Hand-over after the visit to a maker of power distribution units for server racks

They need a capacitive water leak sensor to screw down under racks with liquid cooling, wired to the sensor input of their unit. The probes they use now have bare contacts, which corrode and then miss a leak. They expect to take 20,000 a year and want a works cost of 8 euros at most, cable included.

**Where it goes.** Some sit on insulating floors, some in painted steel drip trays that slide under the rack. So the sensor may be at most 40 mm long, 32 mm wide and 14 mm high, without its cable. Spares go out by light post: 40 g at most with the cable. The fitters use M4 screws with small washers, 8 mm across, and work from above.

**What it does.** It must give the alarm before the water is 3 mm deep, and clear by itself once the place is dry. The fitter sets the sensitivity on site with a small screwdriver, after mounting. One lamp shows power, another the alarm; both must be seen from above.

**Wiring.** The supply is 10 to 30 V DC. The output is NPN, normally open, and sinks 150 mA. The cable ducts and terminals are laid out for a three-core cable, 3 mm across and 2 m long, in brown, blue and black with tinned ends.

**What it must stand.** Floors are hosed down: IP66. The plastics of the enclosure must be UL 94 V-0. People lean on whatever is under a rack, so allow 100 N from a hand on top. Cable pull is as in IEC 60947-5-2, which makes 60 N for this cable.

Nobody will repair it. A faulty one is unscrewed and replaced while the rack runs.

The designer's answer:

The brief pulls two ways. The sensor has to feel a few millimetres of water through its own wall, which asks for a thin wall close to the floor. It also has to take a hose, a hand of 100 N and a cable pull of 60 N, which asks for a solid block. A block filling the whole 40 x 32 x 14 mm would weigh about 20 g at 1.1 g/cm³. The cable has 7.1 mm² of section, 0.4 of it copper, so 2 m weigh about 25 g. Together that is 45 g against a limit of 40, so the case has to be small and close round its contents.

**A face one millimetre off the floor**

If the sensing face lay flat on the tray, water would have to creep under it. I raise it 1 mm, so that water runs in freely and touches the face with 2 mm of the allowed depth in hand.

The electrode is a disc of 11 mm, 95 mm² in area. On a steel tray it is roughly a plate capacitor: 0.84 pF·mm divided by the air-equivalent gap. With 0.8 mm of polypropylene and 0.1 mm of resin under the disc, it goes from 0.6 pF dry to 2.1 pF with the gap full of water. With a floor as thick as the 1.5 mm side walls, the change would be about 0.7 pF instead of 1.5. So the face is 0.8 mm and the walls stay at 1.5.

On an insulating floor I expect a change of only about 0.8 pF, still to be tested. The dry value also differs from floor to floor, so a factory setting cannot serve both. The fitter gets a single-turn trimmer of 270 degrees.

**Two boards**

A field at 0 V surrounds the disc, 1 mm away, and a driven guard lies on the other side of the same laminate, so that laminate and resin hardly count. That uses up both copper layers. One four-layer board could carry everything, but the 25 chip parts and the trimmer with its seal need 170 mm² of a 287 mm² face, before tracks and wires. Its lamps would also sit deep below the label. Two plain two-layer boards with a bought 2 mm pin header keep the cost down.

The electrode board is 1.6 mm thick and lies flat over the face. The main board, 1 mm thick, sits 4 mm above it, with parts on both sides. Analogue switches on it compare the disc with a reference capacitor, and a protected low-side switch drives the output.

The height adds up from the floor: 1 gap, 0.8 face, 0.1 resin, 1.6 board, 4 space, 1 board, 2.6 trimmer, 0.4 clearance and 1 cover, which makes 12.5 mm.

**Where the screws go**

The body is 19 mm wide with a half-round nose. Washers of 8 mm on both sides of it would make 35 mm, over the limit of 32. Behind the body the case narrows to a cable block of 10.5 mm, and there the lugs fit within 28 mm. The holes are 4.8 mm at their narrowest and 20 mm apart. The washer clears the body's rear wall by only 0.1 mm, so the fitter has to centre it. At 0.25 Nm an M4 screw pulls about 310 N, which puts some 12 MPa on the plastic under the washer. Polypropylene creeps under a lasting load, so how much of the clamp remains is to be tested.

With the lugs at one end, the nose is a cantilever. A hand of 100 N midway between the lamps acts 15.6 mm ahead of the foot, and the screws, 4.3 mm behind the foot's front edge, would have to hold 180 N each. Two legs of 3 mm under the nose end that, and they keep the gap as well. If the hand bears on the very tip, the legs carry 123 N; all of that on one leg is 18 MPa.

**Shutting a case that resin does not stick to**

Housing and cover are V-0 polypropylene. It takes up next to no water, so the sensing wall does not drift when it stands wet. PBT would hold epoxy better, but it costs more, and the cost limit decides. So nothing may rely on a bond between resin and case, and each opening gets its own seal.

- **Seam.** Two 4 mm screw bosses would take half of the 16 mm inside width, so I weld the cover on by ultrasound. Polypropylene sets quickly, which suits a shear joint: the housing has a tongue 0.7 thick and 1.3 high, and the cover's skirt is moulded 0.25 mm tight on each side.
- **Cable.** A bought EPDM grommet has two beads of 4.8 mm. In a bore of 4.4 mm the 0.9 mm of rubber loses 0.2, or 22%, and slightly more further in, where the bore narrows.
- **Trimmer.** A silicone sleeve, 3.4 mm high, is pressed to 3.0 between board and cover. It also keeps the liquid resin off the rotor.
- **Lamps.** A tinted film under the label closes both holes.

Black V-0 epoxy fills the case to 1.2 mm below the cover. It buries all joints and leaves the trimmer's top and the lamp domes free. Ribs in the housing key it. Three ribs in the cover stand on it, 0.6 mm wide, and carry the hand: 100 N on one 11 mm rib is 15 MPa, and 28 MPa if the 6 mm rib beside the trimmer bears alone.

For the cable pull I crimp a brass ferrule on the jacket. Its waist leaves a shoulder of 2.6 mm² in the resin, so 60 N gives 23 MPa there, and its 5.4 mm flange cannot pass the bore.

**Making it**

At 20,000 a year, housing and cover are injection moulded. The housing parts at the level of the sensing face and drafts both ways from there. One slide forms the cable collar, which lies wholly below the seam. The lugs are cored from underneath to keep the walls even. The cover is a straight pull. The sleeve is moulded in liquid silicone. Label and window are PC film, cut on steel-rule dies. Cable, grommet, ferrule, header and trimmer are bought.

The order is:

1. Solder the main board's parts and push the sleeve over the trimmer. Solder the header to the electrode board.
2. Thread the cable in through the collar and up out of the cup, add grommet and ferrule, crimp, and draw it home.
3. Press the electrode board into a first shot of resin, down to ledges 0.1 mm high.
4. Lower the main board over the pins onto the housing's ribs, and solder pins and cores from above.
5. Fill with resin under vacuum through the open cable block, and cure.
6. Weld the cover, which by then cannot shake the parts loose. Stick on the label with its window, then set and test.

**Check against the brief**

- **Size:** met. 33.8 mm to the collar's rim, 28 mm over the lugs, 12.5 mm high.
- **Mass:** met by estimate, about 7 g plus 25 g of cable.
- **M4 screws from above:** met, 4.8 mm at the narrowest, but the 8 mm washer fits only if it is centred, with 0.1 mm to the body.
- **Alarm before 3 mm:** water reaches the face at 1 mm; the switching is to be tested on both floors.
- **No bare contacts:** met, the disc lies behind 0.8 mm of polypropylene.
- **Clearing when dry:** to be tested. A drop may cling in the 1 mm gap and delay it.
- **Setting from above:** met, through a 3.8 mm hole, 1.4 mm down to the rotor. On an insulating floor I expect only about 70 degrees of the dial to be usable, so it must be set with care.
- **Lamps:** both shine up through holes in the top; how bright they look through the tinted film is to be tested.
- **Supply and output:** to be tested.
- **Cable:** met, bought to the given size, length and colours.
- **IP66:** to be tested. The trimmer's well holds water, so its seal matters most.
- **V-0:** to be tested. The polypropylene is a V-0 grade, but its rating at 0.7 mm, the thinnest wall, is open, and so is that of the label and window films.
- **Hand, 100 N:** V-0 polypropylene yields at some 25 to 30 MPa, so the legs hold, at 18 MPa, and so do the 11 mm ribs, at 15. The 6 mm rib, at 28 MPa, may yield and must become thicker. That rib and the cover's plate between the ribs, ahead of them and over the cable block are to be tested.
- **Cable pull, 60 N:** the resin holds, at 23 MPa against the 60 or more that a rigid epoxy bears in compression; the grip of the crimp is to be tested.
- **Cost, 8 euros:** not costed; prices for parts, cable and assembly must be added up before release. Polypropylene, a single slide, two-layer boards and the bought header serve it.

The price of the filling is that nothing inside can be repaired, which the brief accepts. Replacing the sensor is met: two screws from above and three cores at the terminals.

design.py (build123d, millimetres) builds the pieces and their assembly, and ends with product, the parts list, where each made piece names the folder of its shop programs. Its other words: bodies: what moves as one, the first standing still; joins: how the copies of a body hold; joints: a tree, each at 0 in the pose drawn; holds_by: the pair that keeps a setting, or hand, or load; cables: drawn only; order: each copy with the way it comes from, and how far; show: about six seconds of the product at work; stands: false if it is held, hung or bolted down; mounted: what a wall, door or bench holds; set: formed after fitting; in_place: wound, tied or threaded where it sits; yearly: how many are made in a year; spec: the ratings, loads, sizes and flows of such a product; tools: tool points with their payload.

FILE: design.py
"""Capacitive water leak sensor: 10 to 30 V DC, NPN normally open, 150 mA, IP66."""
from math import radians, tan

from build123d import *


# Outline; x = 0 is the centre of the nose
WIDTH, BODY_END, CORNER_R, NOOK_R = 19, 14, 0.6, 0.2
BLOCK_W, BLOCK_END = 10.5, 22.4
FACE_Z, SEAM_Z, TOP_Z = 1, 10, 12.5  # water runs into the gap under the sensing face
DRAFT, EDGE_R, LUG_EDGE_R = 0.5, 0.3, 0.2

# Housing
WALL, FLOOR, FLOOR_R = 1.5, 0.8, 0.4
SKIRT, TONGUE_H, JOINT_PLAY, JOINT_R = 0.7, 1.3, 0.1, 0.8  # step joint
WELD_LEAD, WELD_BITE = 0.4, 0.25  # shear weld: above a lead-in the skirt is moulded so much tighter than the tongue
LUG_SPAN, LUG_W, LUG_H, LUG_R = 28, 8.6, 4.6, 2.6
HOLE_PITCH, HOLE_D = 20, 4.8  # for M4 screws, ISO 273 coarse; on small washers 8 across, ISO 7092, at 0.25 Nm
LUG_X = BLOCK_END - LUG_W / 2
EJECTOR_X, EJECTOR_Y, EJECTOR_D, EJECTOR_DEPTH = 15.3, 7, 1.8, 0.05
CABLE_D, CABLE_Z = 3, 6.5
COLLAR_D, COLLAR_L, COLLAR_BORE = 6, 1.9, 4.4  # its rim stands out behind the block
RIB_W, RIB_OUT, RIB_XS = 0.8, 1, (1, 10)  # they locate the electrode board and carry the main board
LEDGE, BED = 0.8, 0.1  # the electrode board is pressed into a first shot of resin, down to the ribs' feet
LEG_X, LEG_Y, LEG_D = -4.3, 4.3, 3  # two legs keep the sensing gap, and take a push on the nose off the lugs
POCKET_W, POCKET_OFF, POCKET_R, BOSS_WALL = 3, 3.5, 0.3, 1.3  # coring under the foot
FLOOR_Z = FACE_Z + FLOOR

# Cover, label and lamp window
PLATE = 1
CEILING_Z = TOP_Z - PLATE
LABEL_MARGIN, LABEL_T, LABEL_R, LABEL_PLAY = 1.1, 0.2, 1, 0.15
LAMPS, LAMP_D = [(-4, 0), (0.4, 0)], 2.6
LAMPS_MIDDLE = ((LAMPS[0][0] + LAMPS[1][0]) / 2, 0)
WINDOW_L, WINDOW_W, WINDOW_R, WINDOW_T = 10, 5.6, 2, 0.1  # tinted film, laminated under the label
TRIMMER_AT, ACCESS_D = (9, -4.9), 3.8
PROPS, PROP_W = [(*LAMPS_MIDDLE, 11), (4, 0, 11), (9, 2.5, 6)], 0.6  # x, y and length of the ribs by which the cover stands on the resin
PROP_TIP = 0.6  # they are moulded with a ridge that the weld melts down to the resin's level

# Trimmer: sealed, 4 mm surface-mount size
TRIMMER_W, TRIMMER_H, TRIMMER_TURN = 4.5, 2.6, 270
ROTOR_D, ROTOR_H, ROTOR_PLAY = 3, 0.8, 0.05
SLOT_L, SLOT_W, SLOT_DEPTH = 2.3, 0.6, 0.5
SEAL_WALL, SEAL_GRIP, SEAL_SQUEEZE, SEAL_R = 0.6, 0.1, 0.4, 0.2  # sleeve round the trimmer, pressed by the cover
ARCH_W, ARCH_H = 3.7, 1  # arches in the sleeve let the resin cover the trimmer's terminals

# Boards, header and potting
BOARD_T, ELECTRODE_T, BOARD_PLAY, BOARD_R = 1, 1.6, 0.2, 0.8
TRIMMER_GAP = 0.4  # the cover is welded clear of the trimmer
BOARD_Z = CEILING_Z - TRIMMER_GAP - TRIMMER_H - BOARD_T
FILL_Z = 10.3  # the resin covers all copper, and leaves the tops of the trimmer and the lamps free
WIRE_PADS, WIRE_HOLE = [(11, 3), (11, 1), (11, -1)], 0.8  # brown, blue, black, put in and soldered from above
DISC_D, DISC_GAP = 11, 1  # sensing disc before a field at 0 V
HEADER_AT, PIN_PITCH, PIN_W, PIN_HOLE = (2, -3.8), 2, 0.5, 1  # 2 mm surface-mount pin header
PIN_L, PIN_FOOT, SPACER_Z, SPACER_H = 5.7, 2, 0.8, 1.5
PIN_SIDES = {-1: 1, 0: -1, 1: 1}  # disc, guard and 0 V: each pin's place in the row, and the side that its foot points to
PINS = [(HEADER_AT[0] + k * PIN_PITCH, HEADER_AT[1]) for k in PIN_SIDES]
TOP_PARTS = [  # the room that a package takes, and each part's x, y and turn on the main board
    ((1.6, 0.7, 0.6), {"R5": (-4, 3.5, 90)}),  # 0402
    ((2.5, 1, 0.9), {"C2": (-2, 4.6, 270), "F1": (8.3, 2.5, 180), "R6": (4.1, 1.9, 0)}),  # 0603
    ((3, 1.5, 1.3), {"C1": (4.7, 4, 0), "R4": (4.7, 6.1, 180)}),  # 0805
    ((4.1, 2.7, 2.6), {"D3": (*LAMPS[0], 90), "D4": (*LAMPS[1], 90)}),  # 1210 with a dome
    ((2.1, 1, 1.2), {"D1": (9.9, 6.7, 0)}),  # SOD-523
    ((4.3, 2, 1.2), {"D2": (8.9, 4.7, 180)}),  # SMF
    ((3.4, 3, 1.2), {"Q1": (7.6, -0.1, 0)}),  # SOT-23
    ((3.7, 3.1, 1.2), {"U1": (0.9, 4.6, 180)}),  # DFN-6
]
BOTTOM_PARTS = [
    ((1.6, 0.7, 0.6), {"C3": (-3.6, -0.6, 270), "C4": (8.3, -6.6, 180), "C5": (10.1, -5.1, 90), "C6": (-2.4, -2.9, 0), "C8": (5.7, -1.1, 90),
                       "C9": (8.6, 4.7, 180), "R1": (9, -4.1, 90), "R2": (4.6, -0.7, 90), "R3": (9.6, -1.1, 90)}),  # 0402
    ((2.5, 1, 0.9), {"C7": (4.6, 2, 270)}),  # 0603
    ((2.6, 2.3, 1.2), {"U2": (6.6, -4.6, 180)}),  # SC-70
    ((7.3, 5.1, 1.3), {"U3": (0, 1.6, 90)}),  # TSSOP-16
    ((3.7, 3.1, 1.3), {"U4": (7.2, 2, 270)}),  # SOT-23-5
]

# Cable entry
GROMMET_D, GROMMET_L, GROMMET_FLANGE_D, GROMMET_FLANGE_T = 4.3, 3.3, 6, 0.8
BEAD_D, BEAD_R, BEAD_ZS = 4.8, 0.45, (1, 2.4)  # two beads, squeezed by 22% between the jacket and the collar's bore
FERRULE_L, FERRULE_WALL, FERRULE_FLANGE_D = 3, 0.3, 5.4  # it takes a pull to the resin and the rear wall
CRIMP_D, CRIMP_L = 2.5, 1.8  # the waist that the crimp presses into the jacket
JACKET_END = 16.5

CORE_D, STRAND_D = 1, 0.5
COIL = [
    (39, -0.5, 6.5), (53, 1, 6.5), (67, 7.5, 6.5), (79.5, 20.5, 7), (90, 39.5, 8), (97.5, 65.5, 9.5), (97, 85.5, 10), (88.5, 101.5, 10), (73, 116, 10.5),
    (52.5, 125.5, 10.5), (31.5, 131.5, 11), (13, 134, 11.5), (0, 128.5, 11.5), (-9, 116.5, 10.5), (-13, 98.5, 8.5), (-9.5, 79.5, 5.5), (-1.5, 64, 3.5),
    (12.5, 53.5, 2), (29.5, 45, 1.5), (45.5, 43.5, 1.5), (64, 47, 1.5), (81, 58, 1.5), (93.5, 75.5, 2), (99, 96, 2.5), (94.5, 119, 4), (80.5, 138.5, 4),
    (61.5, 150.5, 4), (36, 154.5, 4.5), (14, 148.5, 5.5), (0, 135, 7), (-5.5, 116.5, 8), (-1.5, 97, 7), (6.5, 79, 4.5), (18.5, 63, 3), (35, 53.5, 2),
    (54.5, 49.5, 2), (71.5, 54.5, 2.5), (84.5, 68, 3), (90, 85.5, 4), (87, 103.5, 5), (77.5, 120, 6), (63, 132, 6.5), (42, 139, 6.5), (21, 142.5, 6),
    (7, 138.5, 5), (-2, 126.5, 5), (-7.5, 109, 5.5), (-4, 88.5, 7), (4.5, 71.5, 7.5), (17.5, 56.5, 7.5), (34.5, 48.5, 7.5), (53.5, 46.5, 7.5), (70.5, 52, 7),
    (85.5, 68, 7), (93, 87, 6), (90, 108, 4.5), (82, 127, 3), (68.5, 140.5, 2), (50.5, 147, 1.5), (28.5, 144.5, 1.5), (11.5, 136, 1.5), (-0.5, 119.5, 1.5),
    (-5, 98.5, 1.5), (-1, 78, 1.5), (9, 63, 2), (25.5, 54, 3), (43, 46, 4.5), (61, 42.5, 5), (77.5, 50.5, 5.5), (90, 65.5, 5.5), (97, 84.5, 6), (97, 105, 6.5),
    (90.5, 126.5, 7), (78, 141, 7.5), (59, 147, 6.5), (38.5, 147, 5), (19.5, 145, 3), (5.5, 137.5, 2), (-3.5, 122.5, 1.5), (-7.5, 99, 3.5), (-2.5, 80, 5),
    (5.5, 64.5, 5.5), (16, 50.5, 5), (29.5, 40.5, 4.5), (49, 36, 3.5), (71, 42.5, 2), (90.5, 59.5, 1.5), (101, 79, 1.5), (102, 100.5, 1.5), (95, 124, 1.5),
    (81, 141, 1.5), (62.5, 154, 1.5), (40.5, 159.5, 1.5), (17.5, 158, 1.5), (-6.5, 147.5, 1.5), (-24, 134, 1.5), (-32.5, 123.5, 1.5), (-37, 115, 1.5)]
CORES = [  # colour, insulated run from the jacket's end, tinned end
    ("#96281e", [(-37.5, 115.5, 1), (-45.5, 97.5, 0.5), (-53, 82.5, 0.5), (-58, 72, 0.5), (-59, 66.5, 0.5)], (-57, 55, 0.5)),
    ("#143cb4", [(-37, 115, 2), (-41.5, 103.5, 2), (-46.5, 90, 1), (-49, 78.5, 0.5), (-47, 66.5, 0.5)], (-42, 56, 0.5)),
    ("#1e1e1e", [(-36.5, 115, 1), (-41, 105, 0.5), (-43, 96, 0.5), (-41, 85, 0.5), (-30, 67, 0.5)], (-19.5, 61, 0.5))]

FROM_BASE, FROM_TOP = (Align.CENTER, Align.CENTER, Align.MIN), (Align.CENTER, Align.CENTER, Align.MAX)


def outline(inset, end=BLOCK_END, radius=CORNER_R, nook=NOOK_R):
    """The plan of the case, drawn in by inset; with end=None, without the cable block."""
    half = WIDTH / 2 - inset
    with BuildSketch() as plan:
        Circle(half)
        Rectangle(BODY_END - inset, 2 * half, align=(Align.MIN, Align.CENTER))
        if end:
            Rectangle(end - inset, BLOCK_W - 2 * inset, align=(Align.MIN, Align.CENTER))
        corners = plan.vertices().filter_by(lambda v: v.X > 1)
        nooks = [v for v in corners if abs(v.Y) < half - 1 and v.X < BODY_END - inset + 1]
        fillet([v for v in corners if v not in nooks], radius)
        if nooks:
            fillet(nooks, nook)
    return plan.sketch


def drafted(plan, start, end, angle=DRAFT):
    """The plan at height start, extruded to height end and narrowing on the way."""
    base = Plane(origin=(0, 0, start), z_dir=(0, 0, end - start))
    with BuildPart() as prism:
        with BuildSketch(Plane.XY.offset(start)):
            add(plan)
        extrude(amount=end - start)
        draft(prism.faces().filter_by(Axis.Z, reverse=True), base, angle)
    return prism.part


def room():
    """The hollow of the case, from the floor to the cover."""
    with BuildPart() as hollow:
        add(drafted(outline(WALL, nook=CORNER_R), CEILING_Z, FLOOR_Z))
        fillet(hollow.edges().group_by(Axis.Z)[0], FLOOR_R)
        for reach, width, height in ((WALL + RIB_OUT, RIB_W, BOARD_Z - FLOOR_Z), (WALL + RIB_OUT + LEDGE, 1.5 * RIB_W, BED)):
            with BuildSketch(Plane.XY.offset(FLOOR_Z)):
                with Locations(*[(x, side * WIDTH / 2) for x in RIB_XS for side in (-1, 1)]):
                    Rectangle(width, 2 * reach)
                with Locations((-WIDTH / 2, 0), (BODY_END, BLOCK_W / 2), (BODY_END, -BLOCK_W / 2)):
                    Rectangle(2 * reach, width)
            extrude(amount=height, taper=DRAFT, mode=Mode.SUBTRACT)
    return hollow.part


def cable_pin():
    """The grommet's seat through the rear wall and the collar."""
    with BuildPart() as pin:
        with BuildSketch(Plane.YZ.offset(BLOCK_END + COLLAR_L)):
            with Locations((0, CABLE_Z)):
                Circle(COLLAR_BORE / 2)
        extrude(amount=-(COLLAR_L + WALL + 1), taper=DRAFT)
    return pin.part


def screw_pins():
    """The screw holes in the lugs."""
    with BuildPart() as pins:
        with Locations((LUG_X, HOLE_PITCH / 2), (LUG_X, -HOLE_PITCH / 2)):
            Cone(HOLE_D / 2, HOLE_D / 2 + LUG_H * tan(radians(2 * DRAFT)), LUG_H, align=FROM_BASE)
    return pins.part


def foot_pockets():
    """Coring from below, shallow under the cable block and deep in the lugs, that keeps the walls even."""
    with BuildPart() as pockets:
        with BuildSketch(mode=Mode.PRIVATE) as shallow:
            with Locations((LUG_X, 0)):
                RectangleRounded(LUG_W - 2 * WALL, BLOCK_W - 2 * WALL, CORNER_R)
        add(drafted(shallow.sketch, 0, FLOOR_Z - WALL))
        with BuildSketch(mode=Mode.PRIVATE) as deep:
            with Locations((LUG_X, HOLE_PITCH / 2)):
                with Locations((0, -POCKET_OFF)):
                    Rectangle(LUG_W - 2 * WALL, POCKET_W)
                Circle(HOLE_D / 2 + BOSS_WALL, mode=Mode.SUBTRACT)
            fillet(deep.vertices(), POCKET_R)
        pocket = drafted(deep.sketch, 0, LUG_H - WALL)
        add([pocket, pocket.mirror(Plane.XZ)])
    return pockets.part


def make_housing():
    with BuildPart() as housing:
        # Foot with both lugs, drafted both ways from the level of the sensing face
        with BuildSketch(mode=Mode.PRIVATE) as foot:
            with Locations((LUG_X, 0)):
                RectangleRounded(LUG_W, LUG_SPAN, LUG_R)
        add([drafted(foot.sketch, FACE_Z, LUG_H), drafted(foot.sketch, FACE_Z, 0)])
        add(screw_pins(), mode=Mode.SUBTRACT)
        fillet(housing.edges().group_by(Axis.Z)[-1], LUG_EDGE_R)
        # Cup, the tongue for the cover, and the legs
        add(drafted(outline(0), FACE_Z, SEAM_Z))
        add(drafted(outline(SKIRT + JOINT_PLAY, radius=JOINT_R), SEAM_Z, SEAM_Z + TONGUE_H))
        with BuildSketch(Plane.XY.offset(FACE_Z)):
            with Locations((LEG_X, LEG_Y), (LEG_X, -LEG_Y)):
                Circle(LEG_D / 2)
        extrude(amount=-FACE_Z, taper=4 * DRAFT)
        # Cable collar
        with BuildSketch(Plane.YZ.offset(BLOCK_END - WALL / 2)):
            with Locations((0, CABLE_Z)):
                Circle(COLLAR_D / 2)
        extrude(amount=COLLAR_L + WALL / 2, taper=2 * DRAFT)
        add([room(), foot_pockets()], mode=Mode.SUBTRACT)
        add(cable_pin(), mode=Mode.SUBTRACT)
        fillet(housing.edges().group_by(Axis.X)[-1], LUG_EDGE_R)
        # Seats of the ejector pins
        with Locations(*[(EJECTOR_X, side * EJECTOR_Y, LUG_H - EJECTOR_DEPTH) for side in (-1, 1)]):
            Cylinder(EJECTOR_D / 2, EJECTOR_DEPTH, align=FROM_BASE, mode=Mode.SUBTRACT)
    return housing.part


def cover_room(moulded=False):
    """The hollow of the cover. Its skirt is moulded tight, and melts along the tongue as the weld drives it home."""
    tongue = SKIRT + JOINT_PLAY
    with BuildPart() as hollow:
        if moulded:
            step = JOINT_PLAY + WELD_BITE
            add(drafted(outline(SKIRT, radius=JOINT_R), SEAM_Z, SEAM_Z + WELD_LEAD + step))
            chamfer(hollow.edges().group_by(Axis.Z)[-1], step)
            add(drafted(outline(tongue + WELD_BITE, radius=JOINT_R), SEAM_Z, CEILING_Z))
        else:
            add(drafted(outline(tongue, radius=JOINT_R), SEAM_Z, SEAM_Z + TONGUE_H))
            add(drafted(outline(WALL, nook=CORNER_R), CEILING_Z, SEAM_Z))
    return hollow.part


def window_outline(play=0):
    with BuildSketch() as plan:
        with Locations(LAMPS_MIDDLE):
            RectangleRounded(WINDOW_L + 2 * play, WINDOW_W + 2 * play, WINDOW_R + play)
    return plan.sketch


def make_cover(moulded=False):
    """As welded, or as it leaves the mould."""
    with BuildPart() as cover:
        add(drafted(outline(0), SEAM_Z, TOP_Z, 2 * DRAFT))
        fillet(cover.edges().group_by(Axis.Z)[-1], EDGE_R)
        add(cover_room(moulded), mode=Mode.SUBTRACT)
        for plan, depth in ((outline(LABEL_MARGIN - LABEL_PLAY, None, LABEL_R + LABEL_PLAY), LABEL_T), (window_outline(2 * LABEL_PLAY), LABEL_T + WINDOW_T)):
            with BuildSketch(Plane.XY.offset(TOP_Z)):
                add(plan)
            extrude(amount=-depth, mode=Mode.SUBTRACT)
        for places, d in ((LAMPS, LAMP_D), ([TRIMMER_AT], ACCESS_D)):
            with Locations(*places):
                Hole(d / 2)
        for x, y, length in PROPS:
            with BuildSketch(Plane.XZ.offset(-y)):
                half, tip = PROP_W / 2, PROP_TIP / 2 if moulded else 0
                Polygon((x - half, CEILING_Z), (x - half, FILL_Z + tip), (x, FILL_Z - tip), (x + half, FILL_Z + tip), (x + half, CEILING_Z), align=None)
            extrude(amount=length / 2, both=True)
    return cover.part


def make_label():
    with BuildPart() as label:
        with BuildSketch():
            add(outline(LABEL_MARGIN, None, LABEL_R))
            with Locations(*LAMPS):
                Circle(LAMP_D / 2, mode=Mode.SUBTRACT)
            with Locations(TRIMMER_AT):
                Circle(ACCESS_D / 2, mode=Mode.SUBTRACT)
        extrude(amount=LABEL_T)
    return label.part


def make_window():
    with BuildPart() as window:
        extrude(window_outline(), WINDOW_T)
    return window.part


def main_board_outline():
    return outline(WALL + BOARD_PLAY, None, BOARD_R)


def electrode_board_outline():
    return outline(WALL + RIB_OUT + BOARD_PLAY, None, BOARD_R)


def make_main_board():
    with BuildPart() as board:
        with BuildSketch():
            add(main_board_outline())
            with Locations(*PINS):
                Circle(PIN_HOLE / 2, mode=Mode.SUBTRACT)
            with Locations(*WIRE_PADS):
                Circle(WIRE_HOLE / 2, mode=Mode.SUBTRACT)
        extrude(amount=BOARD_T)
    return board.part


def make_electrode_board():
    with BuildPart() as board:
        extrude(electrode_board_outline(), ELECTRODE_T)
    return board.part


def make_header():
    with BuildPart() as header:
        with Locations((0, 0, SPACER_Z)):
            Box(len(PINS) * PIN_PITCH, PIN_PITCH, SPACER_H, align=FROM_BASE)
        for k, side in PIN_SIDES.items():
            with Locations((k * PIN_PITCH, 0)):
                Box(PIN_W, PIN_W, PIN_L, align=FROM_BASE)
            with Locations((k * PIN_PITCH, side * PIN_FOOT / 2)):
                Box(PIN_W, PIN_FOOT, PIN_W, align=FROM_BASE)
    return header.part


def make_trimmer():
    with BuildPart() as trimmer:
        Box(TRIMMER_W, TRIMMER_W, TRIMMER_H, align=FROM_BASE)
        with Locations((0, 0, TRIMMER_H)):
            Hole(ROTOR_D / 2 + ROTOR_PLAY, ROTOR_H)
    return trimmer.part


def make_rotor():
    with BuildPart() as rotor:
        Cylinder(ROTOR_D / 2, ROTOR_H, align=FROM_BASE)
        with BuildSketch(Plane.XY.offset(ROTOR_H)):
            Rectangle(SLOT_L, SLOT_W)
            Rectangle(SLOT_W, SLOT_L)
        extrude(amount=-SLOT_DEPTH, mode=Mode.SUBTRACT)
    return rotor.part


def make_seal():
    """Free. It stands on the board, stretched round the trimmer: a dam for the resin, and then the seal of the trimmer's hole."""
    bore = TRIMMER_W - 2 * SEAL_GRIP
    with BuildPart() as seal:
        with BuildSketch():
            RectangleRounded(bore + 2 * SEAL_WALL, bore + 2 * SEAL_WALL, SEAL_R + SEAL_WALL)
            RectangleRounded(bore, bore, SEAL_R, mode=Mode.SUBTRACT)
        extrude(amount=TRIMMER_H + TRIMMER_GAP + SEAL_SQUEEZE)
        Box(2 * bore, ARCH_W, ARCH_H, align=FROM_BASE, mode=Mode.SUBTRACT)
    return seal.part


def make_grommet():
    """As it sits on the cable, before the bore squeezes it; z = 0 bears on the inside of the rear wall."""
    with BuildPart() as grommet:
        Cylinder(GROMMET_FLANGE_D / 2, GROMMET_FLANGE_T, align=FROM_TOP)
        Cylinder(GROMMET_D / 2, GROMMET_L, align=FROM_BASE)
        with Locations(*[(0, 0, z) for z in BEAD_ZS]):
            Torus(BEAD_D / 2 - BEAD_R, BEAD_R)
        Hole(CABLE_D / 2)
    return grommet.part


def make_ferrule():
    """As crimped; its flange at z = 0 pushes the grommet home."""
    bore, waist, ramp = CABLE_D / 2, CRIMP_D / 2, (CABLE_D - CRIMP_D) / 2
    start = (FERRULE_L - CRIMP_L) / 2
    inside = [(bore, 0), (bore, ramp - start), (waist, -start), (waist, -start - CRIMP_L), (bore, -start - CRIMP_L - ramp), (bore, -FERRULE_L)]
    with BuildPart() as ferrule:
        with BuildSketch(Plane.XZ):
            Polygon(*inside, *[(r + FERRULE_WALL, z) for r, z in reversed(inside)], align=None)
            with Locations((bore, 0)):
                Rectangle(FERRULE_FLANGE_D / 2 - bore, FERRULE_WALL, align=(Align.MIN, Align.MAX))
        revolve(axis=Axis.Z)
    return ferrule.part


ELECTRODE_PLACE = Pos(0, 0, FLOOR_Z + BED)
HEADER_PLACE = Pos(*HEADER_AT, FLOOR_Z + BED + ELECTRODE_T)
GROMMET_PLACE = Pos(BLOCK_END - WALL, 0, CABLE_Z) * Rot(0, 90, 0)
FERRULE_PLACE = GROMMET_PLACE * Pos(0, 0, -GROMMET_FLANGE_T)
BOARD_PLACE = Pos(0, 0, BOARD_Z)
TRIMMER_PLACE = Pos(*TRIMMER_AT, BOARD_Z + BOARD_T)

def make_potting():
    """The cured resin. It is poured into the cable block of the open, upright cup under vacuum, and rises round the boards."""
    with BuildPart() as resin:
        add(room())
        split(bisect_by=Plane.XY.offset(FILL_Z), keep=Keep.BOTTOM)
        add([ELECTRODE_PLACE * make_electrode_board(), HEADER_PLACE * make_header()], mode=Mode.SUBTRACT)
        extrude(BOARD_PLACE * main_board_outline(), BOARD_T, mode=Mode.SUBTRACT)
        add([TRIMMER_PLACE * make_trimmer(), TRIMMER_PLACE * make_seal()], mode=Mode.SUBTRACT)
        add([GROMMET_PLACE * make_grommet(), FERRULE_PLACE * make_ferrule()], mode=Mode.SUBTRACT)
        # A box for each chip part, and no channels for the cores
        for packages, z, align in ((TOP_PARTS, BOARD_Z + BOARD_T, FROM_BASE), (BOTTOM_PARTS, BOARD_Z, FROM_TOP)):
            for size, parts in packages:
                with Locations(*[Location((x, y, z), turn) for x, y, turn in parts.values()]):
                    Box(*size, align=align, mode=Mode.SUBTRACT)
        with BuildSketch(Plane.YZ.offset(JACKET_END)):
            with Locations((0, CABLE_Z)):
                Circle(CABLE_D / 2)
        extrude(amount=BLOCK_END - JACKET_END, mode=Mode.SUBTRACT)
    return resin.part


if __name__ == "__main__":
    assembly = Compound(children=[
        Location() * make_housing(),  # Housing-1
        GROMMET_PLACE * make_grommet(),  # Cable grommet-1
        FERRULE_PLACE * make_ferrule(),  # Cable ferrule-1
        ELECTRODE_PLACE * make_electrode_board(),  # Electrode board-1
        HEADER_PLACE * make_header(),  # Pin header-1
        BOARD_PLACE * make_main_board(),  # Main board-1
        TRIMMER_PLACE * make_trimmer(),  # Trimmer-1
        TRIMMER_PLACE * Pos(0, 0, TRIMMER_H - ROTOR_H) * make_rotor(),  # Trimmer rotor-1
        TRIMMER_PLACE * make_seal(),  # Trimmer seal-1
        Location() * make_potting(),  # Potting-1
        Location() * make_cover(),  # Cover-1
        Pos(0, 0, TOP_Z - LABEL_T - WINDOW_T) * make_window(),  # Lamp window-1
        Pos(0, 0, TOP_Z - LABEL_T) * make_label(),  # Label-1
    ])


def cable(d, finish, points):
    """A cable through the points; at each it heads from the one before to the one after."""
    ways = [Vector(b) - Vector(a) for a, b in zip([points[0], *points], [*points[1:], points[-1]])]
    return {"d": d, "finish": finish, "through": [["case", list(p), list(w.normalized())] for p, w in zip(points, ways)]}


# The cores run the whole length, and are drawn only where they leave the jacket
CABLES = [cable(CABLE_D, "#4b5569 plastic", [(x, 0, CABLE_Z) for x in (JACKET_END, BLOCK_END, BLOCK_END + 2 * COLLAR_L)] + COIL)]
for (colour, run, tip), (x, y) in zip(CORES, WIRE_PADS):
    over = BOARD_Z + BOARD_T + CORE_D / 2
    inside = [(JACKET_END, (y - WIRE_PADS[1][1]) / 2, CABLE_Z), (x + 2 * CORE_D, y, over), (x + CORE_D / 2, y, over), (x, y, BOARD_Z + BOARD_T)]
    CABLES += [cable(CORE_D, f"{colour} plastic", inside), cable(CORE_D, f"{colour} plastic", run), cable(STRAND_D, "tin", [run[-1], tip])]

TRIMMER = "sealed cermet trimmer 10k, 4 mm SMD, single turn 270 deg"
UP = [0, 0, 1]
product = {
    "name": "Capacitive water leak sensor",
    "yearly": 20000,
    "pieces": {
        "Housing": {"folder": "housing", "material": "PP V0", "finish": "#c9d0ca plastic"},
        "Cover": {"folder": "cover", "material": "PP V0", "finish": "#c9d0ca plastic", "set": True},
        "Label": {"folder": "label", "material": "PC", "finish": "#f58518 plastic"},
        "Lamp window": {"folder": "lamp_window", "material": "PC", "finish": "#6e5f41 clear"},
        "Trimmer seal": {"folder": "trimmer_seal", "material": "silicone", "finish": "black rubber"},
        "Main board": {"folder": "main_board", "material": "FR4", "finish": "green"},
        "Electrode board": {"folder": "electrode_board", "material": "FR4", "finish": "green"},
        "Pin header": {"bought": "surface-mount pin header 1 x 3, 2 mm pitch, tinned brass pins", "material": "brass", "finish": "black plastic", "grams": 0.1},  # its spacer is V-0 LCP
        "Trimmer": {"bought": TRIMMER, "finish": "#1446a0 plastic", "grams": 0.1},
        "Trimmer rotor": {"bought": TRIMMER, "finish": "#c8be3c plastic", "grams": 0.01},
        "Cable grommet": {"bought": "EPDM sleeve grommet for 3 mm cable, 4.4 hole", "material": "rubber EPDM", "finish": "black rubber", "grams": 0.06},
        "Cable ferrule": {"bought": "flanged brass crimp ferrule for 3 mm cable, 3 long", "material": "brass", "finish": "brass", "grams": 0.1},
        "Potting": {"bought": "black two-part epoxy potting resin, UL 94 V-0", "material": "epoxy resin", "finish": "black plastic", "grams": 3},
    },
    "bodies": {"case": ["Housing-1"], "rotor": ["Trimmer rotor-1"]},
    "joins": [
        ["Pin header-1", "Electrode board-1", "solder"],
        ["Pin header-1", "Main board-1", "solder"],
        ["Trimmer-1", "Main board-1", "solder"],
        # The resin is keyed by the housing's ribs and held down by the cover's; weld, grommet, trimmer seal and label shut the case, without a bond of resin to PP
        ["Potting-1", "Main board-1", "glue"],
        ["Potting-1", "Pin header-1", "glue"],
        ["Potting-1", "Trimmer-1", "glue"],
        ["Potting-1", "Electrode board-1", "glue"],
        ["Potting-1", "Cable ferrule-1", "glue"],  # the ferrule is also crimped on the cable, which is no piece here
        ["Cover-1", "Housing-1", "weld"],
        ["Label-1", "Cover-1", "glue"],  # self-adhesive film, with an acrylic adhesive made for PP
        ["Label-1", "Lamp window-1", "glue"],
    ],
    "joints": [{"name": "sensitivity", "type": "hinge", "on": "case", "moves": "rotor", "at": [*TRIMMER_AT, CEILING_Z - TRIMMER_GAP], "axis": [0, 0, -1],
                "range": [-TRIMMER_TURN / 2, TRIMMER_TURN / 2], "holds_by": ["Trimmer-1", "Trimmer rotor-1"]}],
    "cables": CABLES,
    "order": [
        {"put": ["Housing-1"]},
        # The bare cable is threaded in through the collar and up out of the cup. Grommet and ferrule go on, the ferrule is crimped, and the cable draws both home
        {"put": ["Cable grommet-1"], "path": [[-8, 0, 0], [0, 0, 10]]},
        {"put": ["Cable ferrule-1"], "path": [[-4, 0, 0], [0, 0, 10]]},
        {"group": "electrode", "steps": [{"put": ["Electrode board-1"]}, {"put": ["Pin header-1"], "from": UP, "travel": 5}]},
        {"put": ["@electrode"], "from": UP, "travel": 15},  # into the first shot of resin, which holds it down once it has gelled
        {"group": "circuit", "steps": [{"put": ["Main board-1"]}, {"put": ["Trimmer-1", "Trimmer rotor-1"], "from": UP, "travel": 5},
                                       {"put": ["Trimmer seal-1"], "from": UP, "travel": 5}]},
        {"put": ["@circuit"], "from": UP, "travel": 10},  # free of the cable, while that shot is wet; pins and cores are then soldered from above
        {"put": ["Potting-1"], "in_place": "poured"},  # both shots are drawn as one
        {"put": ["Cover-1"], "from": UP, "travel": 8},  # welded once the resin has cured
        {"group": "face", "steps": [{"put": ["Lamp window-1"]}, {"put": ["Label-1"], "from": UP, "travel": 3}]},
        {"put": ["@face"], "from": UP, "travel": 5},
    ],
    "show": [{"move": {"sensitivity": -TRIMMER_TURN / 2}, "seconds": 1}, {"move": {"sensitivity": TRIMMER_TURN / 2}, "seconds": 2},
             {"light": True, "seconds": 2}, {"move": {"sensitivity": 0}, "seconds": 1}],
    "stands": False,
    "mounted": ["Housing-1"],
    "spec": {"volts": 24, "watts": 0.25, "ip": 66, "size": [WIDTH / 2 + BLOCK_END + COLLAR_L, LUG_SPAN, TOP_Z], "grams": 7,
             "loads": [{"on": "Cover-1", "newtons": 100, "way": [0, 0, -1], "at": [*LAMPS_MIDDLE, TOP_Z]},  # a hand on the nose
                       {"on": "Cable ferrule-1", "newtons": 20 * CABLE_D, "way": [1, 0, 0]}],  # cable pull, IEC 60947-5-2
             "mates": [["Housing-1", f"holes {HOLE_PITCH}"]],
             "swap": {"pull": UP, "grip": "Housing-1", "tools": True}},
}
